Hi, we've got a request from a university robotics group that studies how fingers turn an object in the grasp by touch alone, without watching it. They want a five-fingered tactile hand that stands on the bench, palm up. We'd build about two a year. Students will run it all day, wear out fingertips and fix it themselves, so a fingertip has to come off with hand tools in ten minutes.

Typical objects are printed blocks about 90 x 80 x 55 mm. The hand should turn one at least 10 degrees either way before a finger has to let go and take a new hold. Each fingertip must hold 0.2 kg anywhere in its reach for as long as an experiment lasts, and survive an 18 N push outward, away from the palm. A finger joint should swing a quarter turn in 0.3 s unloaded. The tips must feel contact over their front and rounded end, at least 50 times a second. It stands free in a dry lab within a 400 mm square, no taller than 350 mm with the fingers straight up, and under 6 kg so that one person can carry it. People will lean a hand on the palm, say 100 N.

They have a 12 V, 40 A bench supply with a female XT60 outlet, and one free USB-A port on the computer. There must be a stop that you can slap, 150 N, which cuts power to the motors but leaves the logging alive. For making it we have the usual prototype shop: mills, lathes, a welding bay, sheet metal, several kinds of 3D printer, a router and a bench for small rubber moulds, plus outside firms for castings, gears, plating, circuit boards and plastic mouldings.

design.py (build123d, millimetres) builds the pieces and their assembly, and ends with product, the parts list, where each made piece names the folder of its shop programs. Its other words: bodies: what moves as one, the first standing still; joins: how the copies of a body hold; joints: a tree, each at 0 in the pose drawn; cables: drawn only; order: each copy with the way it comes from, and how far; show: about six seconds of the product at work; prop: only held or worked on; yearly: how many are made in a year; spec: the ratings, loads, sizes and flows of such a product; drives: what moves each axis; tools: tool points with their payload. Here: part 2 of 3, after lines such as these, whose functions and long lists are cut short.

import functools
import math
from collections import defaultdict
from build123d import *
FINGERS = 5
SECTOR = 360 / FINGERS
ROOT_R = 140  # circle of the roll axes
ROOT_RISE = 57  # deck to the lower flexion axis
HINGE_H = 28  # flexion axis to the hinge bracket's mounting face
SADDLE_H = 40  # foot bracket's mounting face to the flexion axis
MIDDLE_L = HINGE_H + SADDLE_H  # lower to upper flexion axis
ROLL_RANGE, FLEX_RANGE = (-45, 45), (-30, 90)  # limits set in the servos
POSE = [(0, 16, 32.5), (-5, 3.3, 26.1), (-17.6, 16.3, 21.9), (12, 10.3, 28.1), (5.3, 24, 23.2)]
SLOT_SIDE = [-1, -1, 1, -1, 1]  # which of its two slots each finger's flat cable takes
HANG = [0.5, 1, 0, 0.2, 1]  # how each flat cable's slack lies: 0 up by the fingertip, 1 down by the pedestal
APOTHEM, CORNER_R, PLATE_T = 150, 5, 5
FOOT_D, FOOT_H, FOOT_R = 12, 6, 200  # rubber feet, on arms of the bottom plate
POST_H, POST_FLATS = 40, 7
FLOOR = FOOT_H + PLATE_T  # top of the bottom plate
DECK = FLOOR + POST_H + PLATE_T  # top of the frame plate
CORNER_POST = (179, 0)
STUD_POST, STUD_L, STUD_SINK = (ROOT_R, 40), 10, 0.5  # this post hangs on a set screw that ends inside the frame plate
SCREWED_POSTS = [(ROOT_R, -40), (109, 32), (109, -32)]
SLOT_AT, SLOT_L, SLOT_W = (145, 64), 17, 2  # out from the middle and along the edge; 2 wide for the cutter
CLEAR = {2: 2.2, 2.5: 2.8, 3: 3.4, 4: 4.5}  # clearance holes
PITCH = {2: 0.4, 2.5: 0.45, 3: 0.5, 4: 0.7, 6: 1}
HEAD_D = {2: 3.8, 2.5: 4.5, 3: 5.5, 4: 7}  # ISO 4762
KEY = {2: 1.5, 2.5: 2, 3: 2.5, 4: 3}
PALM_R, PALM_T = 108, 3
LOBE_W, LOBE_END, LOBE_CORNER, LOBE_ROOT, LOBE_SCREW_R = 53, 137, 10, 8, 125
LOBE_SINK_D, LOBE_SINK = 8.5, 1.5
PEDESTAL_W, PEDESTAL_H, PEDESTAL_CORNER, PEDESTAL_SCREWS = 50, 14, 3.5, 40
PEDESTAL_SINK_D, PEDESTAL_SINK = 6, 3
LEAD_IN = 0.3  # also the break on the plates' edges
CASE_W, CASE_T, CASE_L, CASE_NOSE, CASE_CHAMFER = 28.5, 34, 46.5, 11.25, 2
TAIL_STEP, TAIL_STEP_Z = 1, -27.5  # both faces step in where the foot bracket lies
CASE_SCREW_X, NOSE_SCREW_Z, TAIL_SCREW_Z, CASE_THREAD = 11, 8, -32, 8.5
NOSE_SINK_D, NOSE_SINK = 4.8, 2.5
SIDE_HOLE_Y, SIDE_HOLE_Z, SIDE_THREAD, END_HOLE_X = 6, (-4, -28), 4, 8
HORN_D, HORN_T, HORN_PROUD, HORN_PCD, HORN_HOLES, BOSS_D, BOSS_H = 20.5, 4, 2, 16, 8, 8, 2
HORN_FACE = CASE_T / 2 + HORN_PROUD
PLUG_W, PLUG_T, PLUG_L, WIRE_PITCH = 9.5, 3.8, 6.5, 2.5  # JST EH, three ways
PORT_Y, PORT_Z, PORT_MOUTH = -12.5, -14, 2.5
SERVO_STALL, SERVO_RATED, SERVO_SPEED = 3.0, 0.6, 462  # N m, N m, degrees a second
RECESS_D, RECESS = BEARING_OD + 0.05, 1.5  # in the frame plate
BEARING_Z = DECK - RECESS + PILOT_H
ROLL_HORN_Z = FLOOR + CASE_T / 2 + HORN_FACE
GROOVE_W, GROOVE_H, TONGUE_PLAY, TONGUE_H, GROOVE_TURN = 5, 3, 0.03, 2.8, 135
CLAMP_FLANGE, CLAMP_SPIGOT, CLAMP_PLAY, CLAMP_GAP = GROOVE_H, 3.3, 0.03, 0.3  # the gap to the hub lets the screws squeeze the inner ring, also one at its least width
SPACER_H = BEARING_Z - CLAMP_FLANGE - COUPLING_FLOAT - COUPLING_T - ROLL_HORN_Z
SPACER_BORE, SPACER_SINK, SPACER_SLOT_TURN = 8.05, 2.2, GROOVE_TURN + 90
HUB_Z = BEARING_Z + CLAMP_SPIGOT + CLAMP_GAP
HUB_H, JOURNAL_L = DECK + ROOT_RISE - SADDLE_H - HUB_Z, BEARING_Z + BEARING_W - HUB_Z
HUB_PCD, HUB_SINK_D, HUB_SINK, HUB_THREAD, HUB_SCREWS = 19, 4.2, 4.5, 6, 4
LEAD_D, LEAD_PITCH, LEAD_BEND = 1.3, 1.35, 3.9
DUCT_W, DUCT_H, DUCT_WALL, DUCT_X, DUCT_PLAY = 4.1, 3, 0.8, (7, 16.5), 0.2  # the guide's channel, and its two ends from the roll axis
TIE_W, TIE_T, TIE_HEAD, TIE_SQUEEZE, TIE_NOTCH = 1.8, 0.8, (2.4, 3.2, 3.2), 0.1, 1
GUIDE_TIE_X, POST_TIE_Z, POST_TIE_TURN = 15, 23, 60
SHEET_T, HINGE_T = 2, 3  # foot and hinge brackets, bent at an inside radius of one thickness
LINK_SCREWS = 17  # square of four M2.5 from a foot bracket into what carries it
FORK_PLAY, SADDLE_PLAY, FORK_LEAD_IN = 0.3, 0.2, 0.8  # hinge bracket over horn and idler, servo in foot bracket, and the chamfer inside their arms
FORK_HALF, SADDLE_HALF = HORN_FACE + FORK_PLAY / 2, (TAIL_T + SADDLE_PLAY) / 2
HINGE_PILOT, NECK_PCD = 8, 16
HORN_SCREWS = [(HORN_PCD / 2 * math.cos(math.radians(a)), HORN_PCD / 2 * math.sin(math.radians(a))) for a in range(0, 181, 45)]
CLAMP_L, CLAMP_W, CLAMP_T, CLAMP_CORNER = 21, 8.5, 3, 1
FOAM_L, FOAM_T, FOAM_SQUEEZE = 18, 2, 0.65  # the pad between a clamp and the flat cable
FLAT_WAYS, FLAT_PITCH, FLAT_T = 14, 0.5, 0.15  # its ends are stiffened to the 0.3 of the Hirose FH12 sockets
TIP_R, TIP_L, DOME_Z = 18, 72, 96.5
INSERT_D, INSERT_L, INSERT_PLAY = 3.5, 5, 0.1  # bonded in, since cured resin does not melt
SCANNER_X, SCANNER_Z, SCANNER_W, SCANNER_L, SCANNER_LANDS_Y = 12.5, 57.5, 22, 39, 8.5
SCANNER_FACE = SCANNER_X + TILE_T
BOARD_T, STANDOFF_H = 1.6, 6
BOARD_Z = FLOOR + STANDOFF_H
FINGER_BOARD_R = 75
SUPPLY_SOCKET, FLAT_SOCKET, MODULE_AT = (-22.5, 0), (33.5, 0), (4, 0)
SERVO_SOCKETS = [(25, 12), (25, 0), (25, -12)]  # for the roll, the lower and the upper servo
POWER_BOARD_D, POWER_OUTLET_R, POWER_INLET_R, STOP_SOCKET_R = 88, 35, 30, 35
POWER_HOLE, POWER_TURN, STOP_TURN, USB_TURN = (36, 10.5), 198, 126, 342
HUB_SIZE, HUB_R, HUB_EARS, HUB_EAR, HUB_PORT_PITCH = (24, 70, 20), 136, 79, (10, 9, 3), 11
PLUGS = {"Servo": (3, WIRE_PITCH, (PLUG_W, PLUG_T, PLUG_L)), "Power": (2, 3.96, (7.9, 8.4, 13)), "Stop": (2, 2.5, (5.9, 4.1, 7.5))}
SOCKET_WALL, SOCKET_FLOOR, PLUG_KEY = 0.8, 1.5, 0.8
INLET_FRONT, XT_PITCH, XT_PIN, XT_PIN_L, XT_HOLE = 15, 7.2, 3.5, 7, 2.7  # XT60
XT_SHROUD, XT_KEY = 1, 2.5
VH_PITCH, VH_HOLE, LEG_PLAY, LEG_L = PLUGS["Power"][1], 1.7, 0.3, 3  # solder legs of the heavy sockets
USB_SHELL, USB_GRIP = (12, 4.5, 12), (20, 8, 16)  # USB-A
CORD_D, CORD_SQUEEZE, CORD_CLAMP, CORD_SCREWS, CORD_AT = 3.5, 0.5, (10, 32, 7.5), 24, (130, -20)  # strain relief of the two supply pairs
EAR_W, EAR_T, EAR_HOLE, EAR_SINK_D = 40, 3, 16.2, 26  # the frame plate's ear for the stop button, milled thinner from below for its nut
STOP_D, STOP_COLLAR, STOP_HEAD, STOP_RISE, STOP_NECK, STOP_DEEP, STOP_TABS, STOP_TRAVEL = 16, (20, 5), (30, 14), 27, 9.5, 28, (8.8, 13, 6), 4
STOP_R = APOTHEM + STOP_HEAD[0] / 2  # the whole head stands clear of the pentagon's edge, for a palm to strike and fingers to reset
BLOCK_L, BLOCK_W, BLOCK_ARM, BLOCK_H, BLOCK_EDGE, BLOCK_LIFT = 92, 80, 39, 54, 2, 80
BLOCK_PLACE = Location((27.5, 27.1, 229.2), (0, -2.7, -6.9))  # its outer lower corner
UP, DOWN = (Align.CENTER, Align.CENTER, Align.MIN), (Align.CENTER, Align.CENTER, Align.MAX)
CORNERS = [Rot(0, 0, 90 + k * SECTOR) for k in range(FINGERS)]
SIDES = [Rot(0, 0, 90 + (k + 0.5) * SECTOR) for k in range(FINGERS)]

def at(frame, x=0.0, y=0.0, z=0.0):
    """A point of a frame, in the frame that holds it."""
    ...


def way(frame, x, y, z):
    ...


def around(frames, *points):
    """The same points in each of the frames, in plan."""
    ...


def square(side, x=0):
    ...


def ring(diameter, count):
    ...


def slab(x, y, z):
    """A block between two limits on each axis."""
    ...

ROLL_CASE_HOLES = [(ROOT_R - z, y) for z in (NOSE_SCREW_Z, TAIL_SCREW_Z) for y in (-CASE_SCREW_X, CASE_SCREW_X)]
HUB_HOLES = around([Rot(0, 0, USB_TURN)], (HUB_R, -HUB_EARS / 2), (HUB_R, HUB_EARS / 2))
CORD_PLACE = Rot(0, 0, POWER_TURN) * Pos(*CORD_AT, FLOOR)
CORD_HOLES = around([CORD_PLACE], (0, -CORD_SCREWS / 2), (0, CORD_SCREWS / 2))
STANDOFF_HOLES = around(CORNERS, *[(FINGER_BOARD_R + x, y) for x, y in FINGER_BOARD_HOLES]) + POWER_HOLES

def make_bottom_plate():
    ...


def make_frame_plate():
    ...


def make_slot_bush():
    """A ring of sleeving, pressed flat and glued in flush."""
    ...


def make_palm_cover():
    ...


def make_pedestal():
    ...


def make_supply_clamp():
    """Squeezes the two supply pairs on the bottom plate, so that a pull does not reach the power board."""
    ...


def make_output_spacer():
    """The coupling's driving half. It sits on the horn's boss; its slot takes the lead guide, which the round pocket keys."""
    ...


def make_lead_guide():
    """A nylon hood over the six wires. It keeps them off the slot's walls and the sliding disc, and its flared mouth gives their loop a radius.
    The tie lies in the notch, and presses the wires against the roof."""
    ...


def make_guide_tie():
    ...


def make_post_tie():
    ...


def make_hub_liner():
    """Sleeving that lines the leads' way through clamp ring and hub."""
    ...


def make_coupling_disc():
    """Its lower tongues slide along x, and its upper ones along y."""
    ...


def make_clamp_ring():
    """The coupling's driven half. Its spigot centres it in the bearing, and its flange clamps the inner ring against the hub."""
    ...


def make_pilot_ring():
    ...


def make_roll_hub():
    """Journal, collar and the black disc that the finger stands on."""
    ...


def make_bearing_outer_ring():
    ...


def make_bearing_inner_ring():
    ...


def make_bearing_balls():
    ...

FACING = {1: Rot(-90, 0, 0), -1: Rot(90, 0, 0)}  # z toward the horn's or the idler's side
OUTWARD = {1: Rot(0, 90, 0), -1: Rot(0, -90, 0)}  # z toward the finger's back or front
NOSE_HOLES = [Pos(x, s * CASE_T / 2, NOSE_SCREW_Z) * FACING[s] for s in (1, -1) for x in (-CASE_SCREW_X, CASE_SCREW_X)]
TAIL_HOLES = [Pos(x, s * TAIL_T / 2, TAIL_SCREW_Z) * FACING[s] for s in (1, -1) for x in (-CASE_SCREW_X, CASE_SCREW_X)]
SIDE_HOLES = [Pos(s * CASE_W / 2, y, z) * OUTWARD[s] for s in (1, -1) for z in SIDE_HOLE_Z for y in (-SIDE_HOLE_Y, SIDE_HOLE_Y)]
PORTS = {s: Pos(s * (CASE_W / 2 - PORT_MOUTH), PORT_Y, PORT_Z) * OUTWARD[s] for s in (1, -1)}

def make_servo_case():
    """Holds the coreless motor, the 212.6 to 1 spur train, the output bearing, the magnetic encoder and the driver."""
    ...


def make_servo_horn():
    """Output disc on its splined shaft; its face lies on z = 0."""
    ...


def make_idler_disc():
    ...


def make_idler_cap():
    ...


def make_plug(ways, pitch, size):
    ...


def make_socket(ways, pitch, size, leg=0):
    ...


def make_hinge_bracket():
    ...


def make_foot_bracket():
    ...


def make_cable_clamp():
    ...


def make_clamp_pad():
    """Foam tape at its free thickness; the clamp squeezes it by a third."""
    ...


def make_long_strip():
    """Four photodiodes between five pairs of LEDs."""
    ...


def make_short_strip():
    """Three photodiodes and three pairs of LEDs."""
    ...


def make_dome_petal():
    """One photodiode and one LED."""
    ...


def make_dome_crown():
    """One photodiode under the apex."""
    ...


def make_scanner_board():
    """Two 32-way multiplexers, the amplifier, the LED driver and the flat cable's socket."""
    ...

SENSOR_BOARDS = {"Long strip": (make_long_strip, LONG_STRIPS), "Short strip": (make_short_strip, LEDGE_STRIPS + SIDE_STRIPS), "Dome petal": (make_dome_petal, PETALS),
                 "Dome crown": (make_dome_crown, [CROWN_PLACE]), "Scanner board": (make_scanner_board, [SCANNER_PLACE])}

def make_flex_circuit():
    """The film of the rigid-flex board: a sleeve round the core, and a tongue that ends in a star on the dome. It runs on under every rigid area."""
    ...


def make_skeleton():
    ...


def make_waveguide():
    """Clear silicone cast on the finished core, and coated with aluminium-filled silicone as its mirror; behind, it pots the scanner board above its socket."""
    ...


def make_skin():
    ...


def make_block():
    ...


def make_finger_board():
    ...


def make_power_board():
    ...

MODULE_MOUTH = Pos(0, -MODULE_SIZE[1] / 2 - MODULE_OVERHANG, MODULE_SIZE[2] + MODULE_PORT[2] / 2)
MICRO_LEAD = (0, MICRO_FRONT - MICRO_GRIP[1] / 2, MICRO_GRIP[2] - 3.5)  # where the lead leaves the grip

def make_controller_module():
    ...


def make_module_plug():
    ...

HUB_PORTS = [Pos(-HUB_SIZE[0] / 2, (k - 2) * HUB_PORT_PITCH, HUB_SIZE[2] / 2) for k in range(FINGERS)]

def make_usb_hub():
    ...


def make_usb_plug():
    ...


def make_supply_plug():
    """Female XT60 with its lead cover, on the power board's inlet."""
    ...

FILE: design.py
def make_bench_plug():
    """Male XT60 with its lead cover: two pins in a keyed shroud, for the source's female outlet."""
    with BuildPart() as plug:
        with Locations((XT_PIN_L, 0)):
            Box(USB_GRIP[0] + XT_PIN_L, *USB_GRIP[1:], align=(Align.MAX, Align.CENTER, Align.CENTER))
        chamfer(plug.edges().filter_by(Axis.X).group_by(Axis.Z)[-1], XT_KEY)
        mouth = offset(plug.faces().sort_by(Axis.X)[-1], -XT_SHROUD, mode=Mode.PRIVATE)
        extrude(mouth, XT_PIN_L, dir=(-1, 0, 0), mode=Mode.SUBTRACT)
        with Locations([Pos(0, 0, z) * OUTWARD[1] for z in (-XT_PITCH / 2, XT_PITCH / 2)]):
            Cylinder(XT_PIN / 2, XT_PIN_L - 0.5, align=UP)
        chamfer(plug.edges().filter_by(GeomType.CIRCLE).group_by(Axis.X)[-1], LEAD_IN)
    return plug.part


def make_supply_inlet():
    """Lies on the power board, with its pins toward +x."""
    with BuildPart() as inlet:
        add(slab((-2, INLET_FRONT), (-USB_GRIP[2] / 2, USB_GRIP[2] / 2), (0, USB_GRIP[1])))
        chamfer(inlet.edges().filter_by(Axis.X).group_by(Axis.Y)[0], XT_KEY)
        with Locations([Pos(INLET_FRONT, y, USB_GRIP[1] / 2) * OUTWARD[1] for y in (-XT_PITCH / 2, XT_PITCH / 2)]):
            Cylinder(XT_PIN / 2, XT_PIN_L - 0.5, align=UP)
        with GridLocations(0, XT_PITCH, 1, 2):
            Cylinder((XT_HOLE - LEG_PLAY) / 2, LEG_L, align=DOWN)
    return inlet.part


def make_stop_body():
    with BuildPart() as body:
        Cylinder(STOP_COLLAR[0] / 2, STOP_COLLAR[1], align=UP)
        fillet(body.edges().group_by(Axis.Z)[-1], 1.2)
        Cylinder(STOP_D / 2, STOP_NECK, align=DOWN)
        with Locations((0, 0, STOP_COLLAR[1])):
            Hole(0.41 * STOP_D + 0.05, STOP_TRAVEL + 4)
    return body.part


def make_stop_head():
    with BuildPart() as head:
        with Locations((0, 0, STOP_RISE)):
            Cylinder(STOP_HEAD[0] / 2, STOP_HEAD[1], align=DOWN)
        fillet(head.edges().group_by(Axis.Z)[-1], STOP_HEAD[1] / 2)
        fillet(head.edges().group_by(Axis.Z)[0], 1.5)
        with Locations((0, 0, STOP_COLLAR[1] - 4)):
            Cylinder(0.41 * STOP_D, STOP_RISE - STOP_COLLAR[1], align=UP)
    return head.part


def make_stop_nut():
    with BuildPart() as nut:
        with Locations((0, 0, -EAR_T)):
            Cylinder(STOP_COLLAR[0] / 2, 4, align=DOWN)
        with Locations(ring(STOP_COLLAR[0], 12)):
            Hole(1)
        Hole(STOP_D / 2)
    return nut.part


def make_stop_contacts():
    with BuildPart() as contacts:
        with Locations((0, 0, -STOP_NECK)):
            Box(STOP_COLLAR[0], STOP_COLLAR[0], STOP_DEEP - STOP_NECK, align=DOWN)
        fillet(contacts.edges().filter_by(Axis.Z), 2)
        with Locations((0, 0, -STOP_DEEP)):
            with GridLocations(0, STOP_TABS[0], 1, 2):
                Box(2.8, 0.5, STOP_TABS[2], align=DOWN)
    return contacts.part


# ================================================================ standard parts
def make_screw(d, length):
    """ISO 4762 socket cap screw."""
    with BuildPart() as screw:
        Cylinder(HEAD_D[d] / 2, d, align=UP)
        chamfer(screw.edges().group_by(Axis.Z)[-1], d / 10)
        Cylinder(d / 2, length, align=DOWN)
        chamfer(screw.edges().group_by(Axis.Z)[0], d * 0.12)
        with BuildSketch(Plane.XY.offset(d)):
            RegularPolygon(KEY[d] / 2, 6, major_radius=False)
        extrude(amount=-0.55 * d, mode=Mode.SUBTRACT)
    return screw.part


def make_button_screw(d, length):
    """ISO 7380 button head screw."""
    with BuildPart() as screw:
        with BuildSketch(Plane.XZ):
            with BuildLine():
                Polyline((0.38 * d, 0.56 * d), (0, 0.56 * d), (0, -length), (0.38 * d, -length), (d / 2, 0.12 * d - length), (d / 2, 0), (0.94 * d, 0), (0.94 * d, 0.08 * d))
                RadiusArc((0.94 * d, 0.08 * d), (0.38 * d, 0.56 * d), -d)
            make_face()
        revolve(axis=Axis.Z)
        with BuildSketch(Plane.XY.offset(0.56 * d)):
            RegularPolygon(0.3 * d, 6, major_radius=False)
        extrude(amount=-0.35 * d, mode=Mode.SUBTRACT)
    return screw.part


def make_stud():
    """ISO 4026 set screw."""
    with BuildPart() as stud:
        Cylinder(4 / 2, STUD_L, align=DOWN)
        chamfer(stud.edges().group_by(Axis.Z)[0], 0.48)
        with BuildSketch():
            RegularPolygon(1, 6, major_radius=False)
        extrude(amount=-2.5, mode=Mode.SUBTRACT)
    return stud.part


def make_link_nut():
    """ISO 10511 nut with a nylon ring, M2.5."""
    with BuildPart() as nut:
        with BuildSketch():
            RegularPolygon(5 / 2, 6, major_radius=False)
        extrude(amount=2)
        Cylinder(4.7 / 2, 2.75, align=UP)
        chamfer(nut.edges().group_by(Axis.Z)[-1], LEAD_IN)
        Hole(2.5 / 2)
    return nut.part


def make_spacer_ring():
    """Comes with the servo, and fills the step in its case under a screw."""
    with BuildPart() as spacer:
        Cylinder(2.5, TAIL_STEP, align=UP)
        Hole(CLEAR[2.5] / 2)
    return spacer.part


def make_standoff(d, flats, length, depth, stud=0):
    """Hexagon standoff, tapped at the top; below it is tapped too, or has a stud."""
    with BuildPart() as standoff:
        with BuildSketch():
            RegularPolygon(flats / 2, 6, major_radius=False, rotation=30)
        extrude(amount=length)
        with Locations((0, 0, length)):
            Cylinder(d / 2, depth, align=DOWN, mode=Mode.SUBTRACT)
        if stud:
            Cylinder(d / 2, stud, align=DOWN)
            chamfer(standoff.edges().group_by(Axis.Z)[0], d * 0.12)
        else:
            Cylinder(d / 2, depth, align=UP, mode=Mode.SUBTRACT)
    return standoff.part


def make_insert():
    with BuildPart() as insert:
        Cylinder(INSERT_D / 2, INSERT_L, align=DOWN)
        Hole(2.5 / 2)
    return insert.part


def make_foot():
    with BuildPart() as foot:
        Cone(FOOT_D / 2 - 1, FOOT_D / 2, FOOT_H, align=DOWN)
    return foot.part


SCREWS = {"Horn screw": (2, 5), "Fork screw": (2, 6), "Hub screw": (2, 12), "Nose screw": (2.5, 4), "Frame screw": (2.5, 6), "Link screw": (2.5, 10), "Servo screw": (2.5, 12), "Board screw": (3, 5),
          "Flange screw": (3, 8), "Corner screw": (3, 12), "Pedestal screw": (3, 16), "Palm screw": (4, 6), "Post screw": (4, 12)}
BUTTON_SCREW = (2.5, 6)
STANDOFFS = {"Corner post": (3, 5.5, POST_H, 9), "Inner post": (4, POST_FLATS, POST_H, 10), "Board standoff": (3, 5.5, STANDOFF_H, 4.5, 6)}

# ================================================================ where each copy goes, and in which order
PLACES, BODIES, JOINS, JOINTS, DRIVES = defaultdict(list), defaultdict(list), [], [], []
WORLD, FLIP = Location(), Rot(180, 0, 0)


def place(piece, body, *locations):
    """Notes copies of a piece on a body, and gives their names."""
    names = [f"{piece}-{len(PLACES[piece]) + k + 1}" for k in range(len(locations))]
    PLACES[piece] += locations
    BODIES[body] += names
    return names


def step(names, frame=WORLD, toward=(0, 0, 1), travel=60):
    return {"put": names, "from": list(way(frame, *toward)), "travel": travel}


def fit(piece, body, *locations, travel=25):
    """Copies that go in along their own z, as screws do."""
    return step(place(piece, body, *locations), locations[0], travel=travel)


def group(name, steps, frame=WORLD, toward=(0, 0, 1), travel=60):
    return [{"group": name, "steps": steps}, step(["@" + name], frame, toward, travel)]


def join(names, other, how):
    JOINS.extend([name, other, how] for name in names)


def spots(points, z, frame=WORLD, turn=WORLD):
    return [frame * Pos(x, y, z) * turn for x, y in points]


def frames(k, pose):
    """Finger k's root link and its middle link on the lower axis, then its middle and last link on the upper one.
    Each hinge bracket lies on its horn, and has its play on the idler's side."""
    root = CORNERS[k] * Pos(ROOT_R, 0, DECK + ROOT_RISE) * Rot(0, 0, pose[0])
    lower = root * Pos(0, -FORK_PLAY / 2, 0) * Rot(0, -pose[1], 0)
    upper = lower * Pos(0, 0, MIDDLE_L)
    return root, lower, upper, upper * Pos(0, -FORK_PLAY / 2, 0) * Rot(0, -pose[2], 0)


def links(k):
    return [f"{link} {k + 1}" for link in ("root", "middle", "tip")]


def axes(k):
    return [f"{axis} {k + 1}" for axis in ("roll", "lower", "upper")]


LYING = Location(Plane((0, 0, 0), x_dir=(0, -1, 0), z_dir=(-1, 0, 0)))  # horn upward, tail toward the corner
ROLL_CASES = [corner * Pos(ROOT_R, 0, FLOOR + CASE_T / 2) * LYING for corner in CORNERS]
FRAMES = [frames(k, pose) for k, pose in enumerate(POSE)]


def servo(k, n, case_frame, link_frame):
    """The servo of finger k's axis n, ready to mount: horn and idler on."""
    fixed, moving = (["base"] + links(k))[n:n + 2]
    case, horn = place("Servo case", fixed, case_frame), place("Servo horn", moving, link_frame * Pos(0, FORK_HALF if n else HORN_FACE, 0) * FACING[1])
    low, high = FLEX_RANGE if n else ROLL_RANGE
    JOINTS.append({"name": axes(k)[n], "type": "hinge", "on": fixed, "moves": moving, "at": list(at(case_frame)), "axis": list(way(case_frame, 0, -1 if n else 1, 0)),
                   "range": [low - POSE[k][n], high - POSE[k][n]]})
    DRIVES.append({"joint": axes(k)[n], "by": case + horn, "rated": SERVO_RATED, "peak": SERVO_STALL, "speed": SERVO_SPEED, "brake": False})
    steps = [{"put": case + horn}]
    for s in (1, -1) if n else (1,):
        steps.append(fit("Nose screw", fixed, *[case_frame * Pos(x, s * (CASE_T / 2 - NOSE_SINK), NOSE_SCREW_Z) * FACING[s] for x in (-CASE_SCREW_X, CASE_SCREW_X)]))
    if n:
        cap = place("Idler cap", fixed, case_frame * Pos(0, -HORN_FACE, 0) * FACING[-1])
        steps.append(step(cap + place("Idler disc", moving, link_frame * Pos(0, -FORK_HALF, 0) * FACING[-1]), case_frame, (0, -1, 0), 15))
        join(cap, case[0], "press")  # it clips in
    return steps


def plug_servo(body, case_frame):
    """Plugs its lead into the servo that was mounted last."""
    plug = fit("Servo plug", body, case_frame * PORTS[-1], travel=12)
    join(plug["put"], f"Servo case-{len(PLACES['Servo case'])}", "press")  # a plug holds by its contacts and its friction lock
    return [plug]


def mount_servo(k, n, case_frame, link_frame):
    """Lowers a flexion servo into its foot bracket, screws it and its cable clamp on, and plugs it in."""
    body = links(k)[n - 1]
    steps = group(f"servo {axes(k)[n]}", servo(k, n, case_frame, link_frame), case_frame, travel=20)
    for holes in (TAIL_HOLES[:2], TAIL_HOLES[2:]):
        steps.append(fit("Case screw", body, *[case_frame * hole * Pos(0, 0, SADDLE_PLAY / 2 + SHEET_T) for hole in holes], travel=10))
    seat = case_frame * Pos(CASE_W / 2, 0, SIDE_HOLE_Z[0]) * OUTWARD[1]
    pad, clamp = place("Clamp pad", body, seat * Pos(0, 0, FLAT_T)), place("Cable clamp", body, seat)
    join(pad, clamp[0], "glue")
    steps += group(clamp[0].lower(), [{"put": clamp}, step(pad, seat, (0, 0, -1), 10)], seat, travel=10)
    return steps + [fit("Frame screw", body, *[case_frame * hole * Pos(0, 0, CLAMP_T) for hole in SIDE_HOLES[:2]], travel=10)] + plug_servo(body, case_frame)


def horn_screws(body, frame):
    return [fit("Fork screw", body, *[frame * Pos(x, s * (FORK_HALF + HINGE_T), z) * FACING[s] for x, z in HORN_SCREWS], travel=10) for s in (1, -1)]


def fingertip(k):
    """Film and rigid areas are laminated, drilled and plated as one flat panel, whose parts are reflowed and tested flat; nothing is soldered after that.
    It is then bent, glued over the skeleton, and the two silicones are cast on it in turn."""
    body, tip = links(k)[2], FRAMES[k][3]
    skeleton, flex = place("Skeleton", body, tip), place("Flex circuit", body, tip)
    inserts = fit("Threaded insert", body, *spots(ring(NECK_PCD, 4), HINGE_H, tip, FLIP), travel=10)
    boards = [fit(piece, body, tip * p, travel=20) for piece, (_, places) in SENSOR_BOARDS.items() for p in places]
    join([s["put"][0] for s in boards], flex[0], "glue")  # the panel's prepreg
    join(inserts["put"] + flex, skeleton[0], "glue")
    guide, skin = place("Waveguide", body, tip), place("Skin", body, tip)
    join(guide, skeleton[0], "overmould")
    JOINS.extend([skin[0], core, "overmould"] for core in guide + skeleton)
    return [{"put": skeleton}, inserts, *group(f"sensor {k + 1}", [{"put": flex}, *boards], tip, travel=75), {"put": guide, "in_place": "poured"}, {"put": skin, "in_place": "poured"},
            step(place("Hinge bracket", body, tip), tip, (0, 0, -1), 10), fit("Frame screw", body, *spots(ring(NECK_PCD, 4), HINGE_H - HINGE_T, tip, FLIP), travel=10)]


SLOTS = [corner * Pos(ROOT_R, 0, ROLL_HORN_Z) * Rot(0, 0, pose[0] + SPACER_SLOT_TURN) for corner, pose in zip(CORNERS, POSE)]
TIE_POSTS = [corner * Pos(*SCREWED_POSTS[-1]) * Rot(0, 0, POST_TIE_TURN) for corner in CORNERS]


def roll_output(k):
    """While the base is still open, the spacer goes on its horn, the two flexion leads are laid in its slot, and the guide is put over them and tied."""
    body, turned = links(k)[0], SLOTS[k] * Rot(0, 0, -SPACER_SLOT_TURN)
    spacer, guide = fit("Output spacer", body, turned), fit("Lead guide", body, SLOTS[k])
    tie = place("Guide tie", body, SLOTS[k] * Location(Plane.YZ.offset(GUIDE_TIE_X)))
    join(guide["put"], spacer["put"][0], "glue")
    join(tie, guide["put"][0], "tie")
    return [spacer, fit("Horn screw", body, *spots(ring(HORN_PCD, HUB_SCREWS), SPACER_H - SPACER_SINK, turned)), guide, {"put": tie, "in_place": "tied"}]


def roll_joint(k):
    """Pedestal, bearing, hub and clamp ring are built as one, and lowered on the coupling; the leads' plugs go up through disc and hub. Then the loop is set and tied."""
    body, foot = links(k)[0], CORNERS[k] * Pos(ROOT_R, 0, 0)
    turned = foot * Rot(0, 0, POSE[k][0])
    pedestal = place("Pedestal", "base", foot * Pos(0, 0, DECK))
    outer, inner = place("Bearing outer ring", "base", foot * Pos(0, 0, BEARING_Z)), place("Bearing inner ring", body, turned * Pos(0, 0, BEARING_Z))
    balls, hub = place("Bearing balls", "base", foot * Pos(0, 0, BEARING_Z)), place("Roll hub", body, turned * Pos(0, 0, HUB_Z))
    join(outer, pedestal[0], "press")  # both rings also lie between shoulders
    join(inner, hub[0], "press")
    unit = [{"put": pedestal}, step(outer + inner + balls, toward=(0, 0, -1), travel=15), step(hub, travel=25),
            step(place("Clamp ring", body, turned * Pos(0, 0, BEARING_Z)), toward=(0, 0, -1), travel=15),
            fit("Hub screw", body, *spots(ring(HUB_PCD, HUB_SCREWS), HUB_Z + HUB_H - HUB_SINK, turned)), fit("Hub liner", body, turned * Pos(0, 0, BEARING_Z - CLAMP_FLANGE))]
    tie = place("Post tie", "base", TIE_POSTS[k] * Pos(0, 0, POST_TIE_Z))
    join(unit[-1]["put"], hub[0], "glue")
    join(tie, f"Inner post-{(k + 1) * (len(SCREWED_POSTS) + 1)}", "tie")
    return [fit("Coupling disc", body, turned * Pos(0, 0, ROLL_HORN_Z + SPACER_H) * Rot(0, 0, GROOVE_TURN)), fit("Pilot ring", "base", foot * Pos(0, 0, DECK - RECESS)),
            *group(f"pedestal {k + 1}", unit, travel=20), fit("Pedestal screw", "base", *spots(square(PEDESTAL_SCREWS), DECK + PEDESTAL_H - PEDESTAL_SINK, foot)), {"put": tie, "in_place": "tied"}]


def finger(k):
    (root, lower, upper, tip), (root_link, middle_link, tip_link) = FRAMES[k], links(k)
    steps = [fit("Foot bracket", root_link, root), fit("Frame screw", root_link, *spots(square(LINK_SCREWS), SHEET_T - SADDLE_H, root))]
    steps += mount_servo(k, 1, root, lower)
    middle = [{"put": place("Hinge bracket", middle_link, lower)}, fit("Foot bracket", middle_link, upper),
              fit("Link screw", middle_link, *spots(square(LINK_SCREWS), SHEET_T - SADDLE_H, upper)), fit("Link nut", middle_link, *spots(square(LINK_SCREWS), HINGE_H - HINGE_T, lower, FLIP), travel=10)]
    steps += group(middle_link, middle, lower, travel=25) + horn_screws(middle_link, lower)
    steps += mount_servo(k, 2, upper, tip)
    return steps + group(tip_link, fingertip(k), tip, travel=25) + horn_screws(tip_link, tip)


STOP_PLACE = Rot(0, 0, STOP_TURN) * Pos(STOP_R, 0, DECK)
HUB_PLACE = Rot(0, 0, USB_TURN) * Pos(HUB_R, 0, FLOOR)
FINGER_BOARDS = [corner * Pos(FINGER_BOARD_R, 0, BOARD_Z) for corner in CORNERS]
INLET_PLACE = Rot(0, 0, POWER_TURN) * Pos(POWER_INLET_R, 0, BOARD_Z + BOARD_T)
INLET_PLUG = INLET_PLACE * Pos(INLET_FRONT, 0, USB_GRIP[1] / 2) * Rot(0, 0, 180) * Rot(-90, 0, 0)
BENCH_PLUGS = {"Bench plug": Pos(-228, -105, USB_GRIP[1] / 2) * Rot(0, 0, 215) * Rot(90, 0, 0), "USB plug": Pos(188, -160, USB_GRIP[1] / 2) * Rot(0, 0, -75) * Rot(90, 0, 0)}


def mount_board(piece, where, sockets):
    """A board with its sockets soldered on goes on its standoffs, and takes its plugs. sockets: kind and place on the board."""
    board = place(piece, "base", where)
    built, plugs = [{"put": board}], []
    for kind, spot in sockets:
        seat = where * spot * Pos(0, 0, BOARD_T) * Rot(0, 0, 90)
        built.append(fit(f"{kind} socket", "base", seat, travel=10))
        plugs.append(fit(f"{kind} plug", "base", seat * Pos(0, 0, SOCKET_FLOOR + PLUGS[kind][2][2]), travel=15))
    if piece == "Power board":
        built.append(fit("Supply inlet", "base", INLET_PLACE, travel=10))
        plugs.append(step(place("Supply plug", "base", INLET_PLUG), INLET_PLACE, (1, 0, 0), 12))
    else:
        module = where * Pos(*MODULE_AT, BOARD_T)
        built.append(fit("Controller module", "base", module, travel=10))
        plugs.append(step(place("Module plug", "base", module * MODULE_MOUTH), module, (0, -1, 0), 6))
    for plug, socket in zip(plugs, built[1:]):
        join(plug["put"], socket["put"][0], "press")  # plugs hold by their contacts, and the VH plugs by a latch
    join([s["put"][0] for s in built[1:]], board[0], "solder")
    return group(board[0].lower(), built, travel=25) + plugs

def lower_deck():
    steps = [{"put": place("Bottom plate", "base", Pos(0, 0, FOOT_H))}, step(place("Rubber foot", "base", *spots(around(CORNERS, (FOOT_R, 0)), FOOT_H)), toward=(0, 0, -1), travel=10)]
    join(steps[1]["put"], "Bottom plate-1", "glue")
    steps += [fit("Board standoff", "base", *spots(STANDOFF_HOLES, FLOOR))]
    steps += mount_board("Power board", Pos(0, 0, BOARD_Z), [*[("Power", corner * Pos(POWER_OUTLET_R, 0)) for corner in CORNERS], ("Stop", Rot(0, 0, STOP_TURN) * Pos(STOP_SOCKET_R, 0))])
    for board in FINGER_BOARDS:
        steps += mount_board("Finger board", board, [("Power", Pos(*SUPPLY_SOCKET)), *[("Servo", Pos(*spot)) for spot in SERVO_SOCKETS]])
    steps += [fit("Board screw", "base", *spots(STANDOFF_HOLES, BOARD_Z + BOARD_T))]
    hub = [{"put": place("USB hub", "base", HUB_PLACE)}, step(place("USB plug", "base", *[HUB_PLACE * port for port in HUB_PORTS]), HUB_PLACE, (-1, 0, 0), 20)]
    join(hub[1]["put"], "USB hub-1", "press")  # held by the sockets' springs
    steps += group("hub", hub) + [fit("Supply clamp", "base", CORD_PLACE)]
    steps += [fit("Flange screw", "base", *spots(HUB_HOLES, FLOOR + HUB_EAR[2]), travel=45),
              fit("Corner screw", "base", *spots(CORD_HOLES, FLOOR + CORD_CLAMP[2]), travel=45)]
    for k, case in enumerate(ROLL_CASES):
        turned = CORNERS[k] * Pos(ROOT_R, 0, 0) * Rot(0, 0, POSE[k][0])
        steps += [fit("Spacer ring", "base", *spots(ROLL_CASE_HOLES[2:], FLOOR, CORNERS[k]))]
        steps += group(f"servo {axes(k)[0]}", servo(k, 0, case, turned * Pos(0, 0, FLOOR + CASE_T / 2) * LYING))
        steps += [fit("Servo screw", "base", *spots(ROLL_CASE_HOLES, FOOT_H, CORNERS[k], FLIP))] + plug_servo("base", case) + roll_output(k)
    return steps


def upper_deck():
    """The frame plate takes its posts and the stop button, and is then lowered on the bottom plate."""
    def at_corners(points, z, turn=WORLD):
        return [p for corner in CORNERS for p in spots(points, z, corner, turn)]

    bushes = place("Slot bush", "base", *[corner * Rot(0, 0, s * SECTOR / 2) * Pos(SLOT_AT[0], -s * SLOT_AT[1], DECK - PLATE_T) for corner, s in zip(CORNERS, SLOT_SIDE)])
    join(bushes, "Frame plate-1", "glue")
    deck = [{"put": place("Frame plate", "base", Pos(0, 0, DECK - PLATE_T))}, step(bushes, travel=10), fit("Post stud", "base", *at_corners([STUD_POST], DECK - STUD_SINK)),
            *[fit(piece, "base", *at_corners(points, DECK - PLATE_T, FLIP)) for piece, points in (("Inner post", [STUD_POST, *SCREWED_POSTS]), ("Corner post", [CORNER_POST]))],
            fit("Post screw", "base", *at_corners(SCREWED_POSTS, DECK)), fit("Corner screw", "base", *at_corners([CORNER_POST], DECK))]
    deck += [step(place("Stop button body", "base", STOP_PLACE) + place("Stop button head", "stop button", STOP_PLACE), STOP_PLACE, travel=15),
             *[step(place(piece, "base", STOP_PLACE), STOP_PLACE, (0, 0, -1), 20) for piece in ("Stop button nut", "Stop button contacts")]]
    JOINTS.append({"name": "stop", "type": "slide", "on": "base", "moves": "stop button", "at": list(at(STOP_PLACE, z=STOP_RISE)), "axis": list(way(STOP_PLACE, 0, 0, -1)), "range": [0, STOP_TRAVEL]})
    return group("deck", deck) + [fit("Post screw", "base", *at_corners([STUD_POST, *SCREWED_POSTS], FOOT_H, FLIP)), fit("Corner screw", "base", *at_corners([CORNER_POST], FOOT_H, FLIP))]


# The set screws, and all screws in the fingers that have no lock nut, go in with low-strength threadlocker.
ORDER = lower_deck() + upper_deck() + [s for k in range(FINGERS) for s in roll_joint(k)]
ORDER += [fit("Palm cover", "base", Pos(0, 0, DECK)), fit("Palm screw", "base", *spots(around(SIDES[:2] + SIDES[3:], (LOBE_SCREW_R, 0)), DECK + PALM_T - LOBE_SINK))]  # the front lobe's hole stays free
ORDER += [s for k in range(FINGERS) for s in finger(k)]
ORDER += [step(place(piece, "base", where)) for piece, where in BENCH_PLUGS.items()] + [fit("Block", "block", BLOCK_PLACE, travel=BLOCK_LIFT)]
BLOCK_AXIS = BLOCK_PLACE * Pos(-BLOCK_ARM + 4, -BLOCK_ARM + 4, 0)
JOINTS.append({"name": "block", "type": "turn-slide", "on": "base", "moves": "block", "at": list(at(BLOCK_AXIS)), "axis": list(way(BLOCK_AXIS, 0, 0, 1)),
               "range": {"slide": [0, BLOCK_LIFT], "turn": [-180, 180]}, "after": {"block.slide": BLOCK_LIFT}, "loose": True})

# ================================================================ cables
# 12 V, 40 A from an outside supply that limits its own current; fifteen stalled servos take 34.5 A. Male XT60 on the bench, two red and black pairs of 2.5 mm2, female XT60
#   on the inlet (45 A) of the power board, 35 A main fuse, 35 A relay, then for each finger a 10 A blade fuse, a JST VH outlet (10 A) and a red and black pair of 1 mm2
#   to its board (6.9 A at stall).
# 5 V, 0.5 A from the computer: USB plug, hub, one USB lead to the controller module of each finger board, which also feeds the fingertip and the board's 3.3 V.
# Servos (2.3 A each at stall; motor, driver and encoder in the case; no brakes): each has its own 3 A self-resetting fuse, JST EH socket (3 A) and three-wire lead of 0.34 mm2,
#   crimped to length (90, 250 and 305 long), with 12 V, ground and the data of the board's bus driver. The leads of the lower and the upper servo go up through the coupling and
#   the roll hub; 48 mm lie free between their two ties, and the ends of the roll take 43. To change one, cut the ties and its plug, draw the new wires in by the old, and crimp.
# Touch, through the flexible circuit to the scanner board's two multiplexers; from there the 14-way flat cable
#   (5 V, two grounds, nine select lines, brightness, signal) to the finger board's socket, its brightness converter and the module's analogue input.
#   The cable has its contacts on opposite faces at its two ends, so that pin 1 of one socket reaches pin 1 of the other.
# Stop button: its NC contact is in series with the relay's coil, so it cuts all fifteen drives and leaves the logic on.
AMBER, BLACK, RED = "#e09a28 plastic", "black rubber", "#b3202a plastic"
X, Y, Z = (1, 0, 0), (0, 1, 0), (0, 0, 1)


def via(body, frame, point, heading, across=Y, pitch=None):
    """A point of a cable's way; across is the direction in which its cores lie side by side."""
    ahead, side = way(frame, *heading), way(frame, *across)
    return body, at(frame, *point), ahead, (side - ahead * side.dot(ahead)).normalized(), pitch


def cores(d, finishes, pitch, *points):
    middle = (len(finishes) - 1) / 2
    return [{"d": d, "finish": finish, "through": [[body, list(p + side * (n - middle) * (own or pitch)), list(ahead)] for body, p, ahead, side, own in points]}
            for n, finish in enumerate(finishes)]


def flat_cable(k):
    """From the fingertip's socket down the finger's back, with a loop at each joint, and through a slot to the finger board."""
    (root, _, upper, tip), (root_link, middle_link, tip_link), s, h = FRAMES[k], links(k), SLOT_SIDE[k], HANG[k]
    corner, edge = CORNERS[k], CORNERS[k] * Rot(0, 0, s * SECTOR / 2)
    flat, socket, (out, along) = CASE_W / 2 + FLAT_T / 2, SCANNER_FACE + 0.9, SLOT_AT

    def clamp(body, frame):
        return [via(body, frame, (flat, 0, SIDE_HOLE_Z[0] + end * FOAM_L / 2), (0, 0, -1)) for end in (1, -1)]

    return cores(FLAT_PITCH, [AMBER] * FLAT_WAYS, FLAT_PITCH,
                 *[via(tip_link, tip, (socket, 0, SCANNER_Z + z), (0, 0, -1)) for z in (3.5, -2)], via(tip_link, tip, (socket + 5, 0, SCANNER_Z - 7), X),
                 via(tip_link, tip, (34 - 2 * h, 0, 52 - 8 * h), (1, 0, -0.1 - h)),
                 via(middle_link, upper, (39 - 5 * h, 0, 36 - 7 * h), (0.1, 0, -1)), via(middle_link, upper, (24, 0, 13), (-1, 0, -0.9)), *clamp(middle_link, upper),
                 via(middle_link, upper, (29, 0, -24), (1, 0, -0.45)), via(root_link, root, (51, 0, 20), (0.1, 0, -1)), via(root_link, root, (41, 0, 8), (-1, 0, 0)),
                 via(root_link, root, (23, 0, 9), (-1, 0, -0.1)), *clamp(root_link, root), via(root_link, root, (26, 0, 4 * h - 23), (1, 0, 0.3 * h - 0.4)),
                 via("base", corner, (184 + 2 * h, (10 * h - 7) * s, 76 + 14 * h), (0.35 + 0.5 * h, (0.5 * h - 0.1) * s, -1), (0.3 * s, 1, 0)),
                 via("base", corner, (185 + h, (3 + 10 * h) * s, 64.5 + 9 * h), (-0.4 - 0.5 * h, s, -0.15 - 1.5 * h), (s, 0.3 + h, 0.8 * s)),
                 via("base", edge, (out + 7.5, -s * (along + 18), 63.5), (-0.25, s, -0.1), (0, 0, s)),
                 *[via("base", edge, (out, -s * (along + 3.4 * end), DECK - PLATE_T / 2 + 4 * end), (0, 3.4 * s, -4), (0, 4, 3.4 * s)) for end in (1, -1)],
                 via("base", edge, (out - 0.5, -s * 46, 39), (-0.1, s, -0.3), (0, 0, s)), via("base", edge, (130, -s * 37, 36), (-1, -0.3 * s, -0.1), (0, 0, s)),
                 via("base", corner, (121, 19 * s, 32), (0.1, -s, -0.3), (0, 0, s)), via("base", corner, (122, 5 * s, 24.5), (-0.3, -s, -0.9), (-0.7 * s, 0.7, 0.5 * s)),
                 *[via("base", FINGER_BOARDS[k], (FLAT_SOCKET[0] + x, FLAT_SOCKET[1], BOARD_T + 0.9), (-1, 0, 0)) for x in (7, 1.5)])


def servo_leads(k):
    """The leads of the two flexion servos lie one over the other on the post and in the guide; one leaves the hub to the front, and one to the back."""
    (root, _, upper, _), (root_link, middle_link, _) = FRAMES[k], links(k)
    corner, slot, post = CORNERS[k], SLOTS[k], TIE_POSTS[k]
    bow = slot * Rot(0, 0, -0.6 * POSE[k][0])  # the slack that the roll takes
    gap, twist, pitch = (CASE_NOSE - CASE_L + SHEET_T - SADDLE_H) / 2, (0, -1, 0), LEAD_PITCH

    def socket(n):
        return [via("base", FINGER_BOARDS[k], (*SERVO_SOCKETS[n], BOARD_T + SOCKET_FLOOR + PLUG_L + z), Z, Y, WIRE_PITCH) for z in (-1.5, 1)]

    def port(body, frame, across=Z):
        return [via(body, frame, (-x, PORT_Y, PORT_Z), X, across, WIRE_PITCH) for x in (CASE_W / 2 + 0.5, CASE_W / 2 - PORT_MOUTH - 1)]

    def roll_loop(side):
        """Down past the board's edge, up the post through its tie, and in a free bow to the guide."""
        x, turn, low = POST_FLATS / 2 + pitch * (1 + side / 2), 11, POST_TIE_Z - 4
        return [via("base", post, (2 * turn - x, 0, low + 2), (0, 0, -1)), via("base", post, (turn, 0, low - turn + x), (-1, 0, 0)),
                *[via("base", post, (x, 0, z), Z) for z in (low, POST_TIE_Z + TIE_W)], via("base", post, (x + 1, 9.5, 40 - side * 0.2), (0.2, 0, 1)),
                via("base", bow, (28.7 - side * 0.2, -4.5, 1.9 - side * pitch / 2), (-1, 0.65, 0), twist)]

    def through_hub(side):
        z, r, start = DUCT_H - LEAD_D / 2 - pitch * (1 + side) / 2, LEAD_BEND + pitch * (1 + side) / 2, DUCT_X[0] + 0.7
        return [*[via(root_link, slot, (x, 0, z), (-1, 0, 0), twist) for x in (DUCT_X[1], start)],
                via(root_link, slot, (start - r, 0, z + r), Z, twist), via(root_link, root, (side * pitch / 2, 0, gap - 4.2), Z),
                *[via(root_link, root, (side * x, 0, gap), (side, 0, 0)) for x in (5, 15)]]

    def lead(*points):
        return cores(LEAD_D, [BLACK] * 3, pitch, *points)

    return [*lead(*socket(0), via("base", corner, (111, 17, 41), (1, 0.3, 0)), via("base", corner, (138, 26, 24), (1, 0.1, -0.55), (0.3, 1, 0.3)), *port("base", ROLL_CASES[k], (0, 0, -1))),
            *lead(*socket(1), via("base", corner, (109.5, -6, 37), (1, -1, -0.1), (0.3, 1, 0)), *roll_loop(-1), *through_hub(-1),
                  via(root_link, root, (-33, -17, -35), (-0.3, -1, 0.4), (-1, 0.3, 0)), via(root_link, root, (-31, -23, -18), (0.6, 0.8, 0.7), (-0.8, 0, 1)), *port(root_link, root)),
            *lead(*socket(2), via("base", corner, (108.5, -14, 34), (1, -0.3, -0.1), (0.1, 1, 0)), *roll_loop(1), *through_hub(1),
                  via(root_link, root, (23, -12, -29), (0.2, -1, 1), (1, 0.2, 0)), via(root_link, root, (19, -26, -13), (-0.6, -0.6, 1), (1, 0, 0.6)), via(root_link, root, (4, -33, -2), (-1, -0.1, 1), (1, 0, 1)),
                  via(middle_link, upper, (-6, -27, -41), (-0.6, 0.1, 1), (1, 0, 0.6)), via(middle_link, upper, (-24, -23, -25), (-0.5, 0.6, 1), (1, 0, 1)), *port(middle_link, upper))]


# For each port of the hub: the finger that its lead goes to, then turn, radius and height of the points on its way.
USB_WAYS = [(3, (323, 91, 30), (307, 86, 47), (294, 82, 51)), (2, (331, 83, 29), (312, 69, 46), (274, 71, 49), (241, 74, 49), (222, 81, 51)), (4, (339, 90, 26), (333, 78, 40), (343, 77, 52)),
            (0, (347, 84, 24), (356, 67, 39), (26, 68, 44), (58, 80, 51)), (1, (356, 93, 29), (9, 95, 44), (45, 97, 47), (80, 97, 47), (110, 92, 48), (130, 87, 51))]


def base_cables():
    top, inlet, hub = BOARD_Z + BOARD_T, Rot(0, 0, POWER_TURN), Rot(0, 0, USB_TURN)
    cables = cores(CORD_D, [RED, RED, BLACK, BLACK], CORD_D + CORD_SQUEEZE, via("base", BENCH_PLUGS["Bench plug"], (-USB_GRIP[0], 0, 0), (-1, 0, 0), (0, 0, -1), XT_PITCH / 2),
                   via("base", inlet, (178, 0, 9), (-1, -0.4, 0.3)), via("base", inlet, (152, -15, 14), (-1, -0.5, 0)),
                   *[via("base", CORD_PLACE, (end * CORD_CLAMP[0] / 2, 0, (CORD_D - CORD_SQUEEZE) / 2), (-1, 0, 0)) for end in (1, -1)],
                   via("base", INLET_PLUG, (-USB_GRIP[0], 0, 0), X, (0, 0, -1), XT_PITCH / 2))
    cables += cores(4, [BLACK], 0, via("base", HUB_PLACE, (HUB_SIZE[0] / 2, 20, 12), X), via("base", hub, (171, 5, 12), (0.7, -1, -0.6)), via("base", hub, (190, -40, 3), (0.45, -1, 0)),
                    via("base", BENCH_PLUGS["USB plug"], (-USB_GRIP[0], 0, 0), X))
    cables += cores(1.5, [RED, RED], 2.5, via("base", STOP_PLACE, (0, 0, -STOP_DEEP - STOP_TABS[2]), (0, 0, -1), Y, STOP_TABS[0]),
                    via("base", Rot(0, 0, STOP_TURN), (148, 0, 17), (-1, 0, 0)), via("base", Rot(0, 0, STOP_TURN), (46, 0, top + 18), (-1, 0, 0)), via("base", Rot(0, 0, STOP_TURN), (STOP_SOCKET_R, 0, top + PLUGS["Stop"][2][2]), (0, 0, -1)))
    for corner in CORNERS:
        span, high = (POWER_OUTLET_R, FINGER_BOARD_R + SUPPLY_SOCKET[0]), PLUGS["Power"][2][2]
        cables += cores(2.2, [RED, BLACK], VH_PITCH, via("base", corner, (span[0], 0, top + high), Z), via("base", corner, (sum(span) / 2, 0, top + high + (span[1] - span[0]) / 2), X),
                        via("base", corner, (span[1], 0, top + high), (0, 0, -1)))
    for port, (k, *turns) in zip(HUB_PORTS, USB_WAYS):
        first = via("base", HUB_PLACE * port, (-USB_GRIP[0], 0, 0), (-1, 0, 0))
        last = via("base", FINGER_BOARDS[k] * Pos(*MODULE_AT, BOARD_T) * MODULE_MOUTH, MICRO_LEAD, (0, 0, -1))
        points = [first[1], *[at(Rot(0, 0, turn), radius, 0, z) for turn, radius, z in turns], last[1] + Vector(0, 0, 12)]
        cables += cores(3, [BLACK], 0, first, *[via("base", WORLD, p, (p - a).normalized() + (b - p).normalized(), (1, 2, 3)) for a, p, b in zip(points, points[1:], points[2:])], last)
    return cables


CABLES = base_cables() + [cable for k in range(FINGERS) for cable in flat_cable(k) + servo_leads(k)]


def reach(k, point):
    """Finger k's three angles, counted from the grasp, that put the middle of its dome at a point, or as little under it as it can reach."""
    p = at((CORNERS[k] * Pos(ROOT_R, 0, DECK + ROOT_RISE)).inverse(), *point)
    p = Vector(p.X, p.Y, min(p.Z, math.sqrt((MIDDLE_L + DOME_Z - 2) ** 2 - p.X ** 2 - p.Y ** 2)))
    bend = math.acos((p.length ** 2 - MIDDLE_L ** 2 - DOME_Z ** 2) / (2 * MIDDLE_L * DOME_Z))
    lean = math.atan2(math.hypot(p.X, p.Y), p.Z) - math.atan2(DOME_Z * math.sin(bend), MIDDLE_L + DOME_Z * math.cos(bend))
    roll = math.atan2(-p.Y, -p.X) - FORK_PLAY / math.hypot(p.X, p.Y)
    return {axis: round(math.degrees(a) - drawn, 1) for axis, a, drawn in zip(axes(k), (roll, lean, bend), POSE[k])}


def grasp(turn):
    """All five tips keep their places on the block while it turns."""
    moved = BLOCK_AXIS * Rot(0, 0, turn) * BLOCK_AXIS.inverse()
    return {"block.turn": turn} | {axis: a for k in range(FINGERS) for axis, a in reach(k, at(moved, *at(FRAMES[k][3], z=DOME_Z))).items()}


def regrasp(*fingers):
    """These fingers open, curl, swing across and close again, while the others hold."""
    moves = [{axis: a - drawn for k in fingers for axis, a, drawn in zip(axes(k), pose, POSE[k])} for pose in ((0, -15, 5), (-25, -25, 55), (25, -25, 55), (0, -15, 5))]
    return [{"move": move, "seconds": 0.3} for move in (*moves, grasp(0))]


SHOW_TURN, SHOW_STEP = 15, 3
SHOW_TURNS = [*range(SHOW_STEP, SHOW_TURN, SHOW_STEP), *range(SHOW_TURN, -SHOW_TURN, -SHOW_STEP), *range(-SHOW_TURN, 1, SHOW_STEP)]
SHOW = [*[{"move": grasp(turn), "seconds": 0.11, "steady": True} for turn in SHOW_TURNS], *regrasp(1, 3), *regrasp(0, 2), *regrasp(4)]

if __name__ == "__main__":
    def copies(piece, shape):
        return [shape.moved(where) for where in PLACES[piece]]

    def screws(piece):
        return copies(piece, make_screw(*SCREWS[piece]))

    def standoffs(piece):
        return copies(piece, make_standoff(*STANDOFFS[piece]))

    assembly = Compound(children=[
        *copies("Bottom plate", make_bottom_plate()),  # Bottom plate
        *copies("Frame plate", make_frame_plate()),  # Frame plate
        *copies("Palm cover", make_palm_cover()),  # Palm cover
        *copies("Pedestal", make_pedestal()),  # Pedestal
        *copies("Output spacer", make_output_spacer()),  # Output spacer
        *copies("Coupling disc", make_coupling_disc()),  # Coupling disc
        *copies("Clamp ring", make_clamp_ring()),  # Clamp ring
        *copies("Pilot ring", make_pilot_ring()),  # Pilot ring
        *copies("Roll hub", make_roll_hub()),  # Roll hub
        *copies("Lead guide", make_lead_guide()),  # Lead guide
        *copies("Guide tie", make_guide_tie()),  # Guide tie
        *copies("Post tie", make_post_tie()),  # Post tie
        *copies("Hub liner", make_hub_liner()),  # Hub liner
        *copies("Bearing outer ring", make_bearing_outer_ring()),  # Bearing outer ring
        *copies("Bearing inner ring", make_bearing_inner_ring()),  # Bearing inner ring
        *copies("Bearing balls", make_bearing_balls()),  # Bearing balls
        *copies("Servo case", make_servo_case()),  # Servo case
        *copies("Servo horn", make_servo_horn()),  # Servo horn
        *copies("Idler disc", make_idler_disc()),  # Idler disc
        *copies("Idler cap", make_idler_cap()),  # Idler cap
        *copies("Servo plug", make_plug(*PLUGS["Servo"])),  # Servo plug
        *copies("Foot bracket", make_foot_bracket()),  # Foot bracket
        *copies("Hinge bracket", make_hinge_bracket()),  # Hinge bracket
        *copies("Cable clamp", make_cable_clamp()),  # Cable clamp
        *copies("Clamp pad", make_clamp_pad()),  # Clamp pad
        *copies("Supply clamp", make_supply_clamp()),  # Supply clamp
        *copies("Slot bush", make_slot_bush()),  # Slot bush
        *copies("Skeleton", make_skeleton()),  # Skeleton
        *copies("Flex circuit", make_flex_circuit()),  # Flex circuit
        *copies("Long strip", make_long_strip()),  # Long strip
        *copies("Short strip", make_short_strip()),  # Short strip
        *copies("Dome petal", make_dome_petal()),  # Dome petal
        *copies("Dome crown", make_dome_crown()),  # Dome crown
        *copies("Scanner board", make_scanner_board()),  # Scanner board
        *copies("Waveguide", make_waveguide()),  # Waveguide
        *copies("Skin", make_skin()),  # Skin
        *copies("Finger board", make_finger_board()),  # Finger board
        *copies("Power board", make_power_board()),  # Power board
        *copies("Controller module", make_controller_module()),  # Controller module
        *copies("Module plug", make_module_plug()),  # Module plug
        *copies("Servo socket", make_socket(*PLUGS["Servo"])),  # Servo socket
        *copies("Power socket", make_socket(*PLUGS["Power"], VH_HOLE - LEG_PLAY)),  # Power socket
        *copies("Stop socket", make_socket(*PLUGS["Stop"])),  # Stop socket
        *copies("Power plug", make_plug(*PLUGS["Power"])),  # Power plug
        *copies("Stop plug", make_plug(*PLUGS["Stop"])),  # Stop plug
        *copies("Supply inlet", make_supply_inlet()),  # Supply inlet
        *copies("USB hub", make_usb_hub()),  # USB hub
        *copies("USB plug", make_usb_plug()),  # USB plug
        *copies("Supply plug", make_supply_plug()),  # Supply plug
        *copies("Bench plug", make_bench_plug()),  # Bench plug
        *copies("Stop button body", make_stop_body()),  # Stop button body
        *copies("Stop button head", make_stop_head()),  # Stop button head
        *copies("Stop button nut", make_stop_nut()),  # Stop button nut
        *copies("Stop button contacts", make_stop_contacts()),  # Stop button contacts
        *copies("Threaded insert", make_insert()),  # Threaded insert
        *copies("Rubber foot", make_foot()),  # Rubber foot
        *copies("Block", make_block()),  # Block
        *standoffs("Corner post"),  # Corner post
        *standoffs("Inner post"),  # Inner post
        *copies("Post stud", make_stud()),  # Post stud
        *standoffs("Board standoff"),  # Board standoff
        *copies("Case screw", make_button_screw(*BUTTON_SCREW)),  # Case screw
        *copies("Spacer ring", make_spacer_ring()),  # Spacer ring
        *screws("Horn screw"),  # Horn screw
        *screws("Fork screw"),  # Fork screw
        *screws("Hub screw"),  # Hub screw
        *screws("Nose screw"),  # Nose screw
        *screws("Link screw"),  # Link screw
        *copies("Link nut", make_link_nut()),  # Link nut
        *screws("Frame screw"),  # Frame screw
        *screws("Servo screw"),  # Servo screw
        *screws("Board screw"),  # Board screw
        *screws("Flange screw"),  # Flange screw
        *screws("Corner screw"),  # Corner screw
        *screws("Pedestal screw"),  # Pedestal screw
        *screws("Palm screw"),  # Palm screw
        *screws("Post screw"),  # Post screw
    ])


def made(piece, material, finish, **more):
    return {piece: {"folder": piece.lower().replace(" ", "_"), "material": material, "finish": finish, **more}}


def bought(piece, name, material, finish, grams, threads=(), **more):
    return {piece: {"bought": name, "material": material, "finish": finish, "grams": grams, **({"threads": list(threads)} if threads else {}), **more}}


def thread(d, mouth, start, end, male=False, pitch=None):
    """A thread that runs down the z of its mouth."""
    return {"male": male, "d": d, "pitch": pitch or PITCH[d], "from": list(at(mouth, z=-start)), "to": list(at(mouth, z=-end))}


def standoff(piece, material, finish, grams):
    d, flats, length, depth, *stud = STANDOFFS[piece]
    below = thread(d, WORLD, 0, stud[0], male=True) if stud else thread(d, FLIP, 0, depth)
    name = f"male-female hexagon standoff M{d} x {length} + {stud[0]}" if stud else f"hexagon standoff M{d} x {length}, female-female"
    return bought(piece, f"{name}, {flats} across flats, {material}", material, finish, grams, [thread(d, Pos(0, 0, length), 0, depth), below])


SERVO = "smart servo Dynamixel XM430-W210, 12 V 2.3 A, 3.0 N m, 77 rpm, gearing 212.6:1, 12-bit absolute encoder"
IDLER = "idler set HN12-I101 for the servo's back"
BEARING = "thin section bearing 25 x 41 x 8, four-point, 2.9 kN"
STOP = "latching stop button, red mushroom head, for a 16 mm hole, one break contact 24 V 3 A"
TIE = f"cable tie {TIE_W} x 71, nylon, 36 N"
DISC_THREADS = [thread(2, mouth, 0, HORN_T) for mouth in spots(ring(HORN_PCD, HORN_HOLES), 0)]
CASE_THREADS = [*[thread(2.5, h, NOSE_SINK, CASE_THREAD) for h in NOSE_HOLES], *[thread(2.5, h, 0, CASE_THREAD) for h in TAIL_HOLES], *[thread(2.5, h, 0, SIDE_THREAD) for h in SIDE_HOLES]]
PLATE, SHEET, ANODISED = "aluminium 6061-T6", "aluminium 5052-H32", "#1a1a1b anodised aluminium"

product = {
    "name": "Five-finger tactile hand",
    "yearly": 2,
    "pieces": {
        **made("Bottom plate", PLATE, "aluminium"), **made("Frame plate", PLATE, "aluminium"), **made("Palm cover", PLATE, "aluminium"),
        **made("Pedestal", PLATE, "aluminium"), **made("Output spacer", PLATE, "aluminium"), **made("Roll hub", PLATE, ANODISED),
        **made("Coupling disc", "acetal (POM)", "black plastic"), **made("Clamp ring", PLATE, "aluminium"), **made("Pilot ring", PLATE, "aluminium"),
        **made("Foot bracket", SHEET, ANODISED), **made("Hinge bracket", SHEET, ANODISED),
        **made("Cable clamp", "PA12", "#77797b plastic"), **made("Supply clamp", "PA12", "#77797b plastic"), **made("Lead guide", "PA12", "#77797b plastic"),
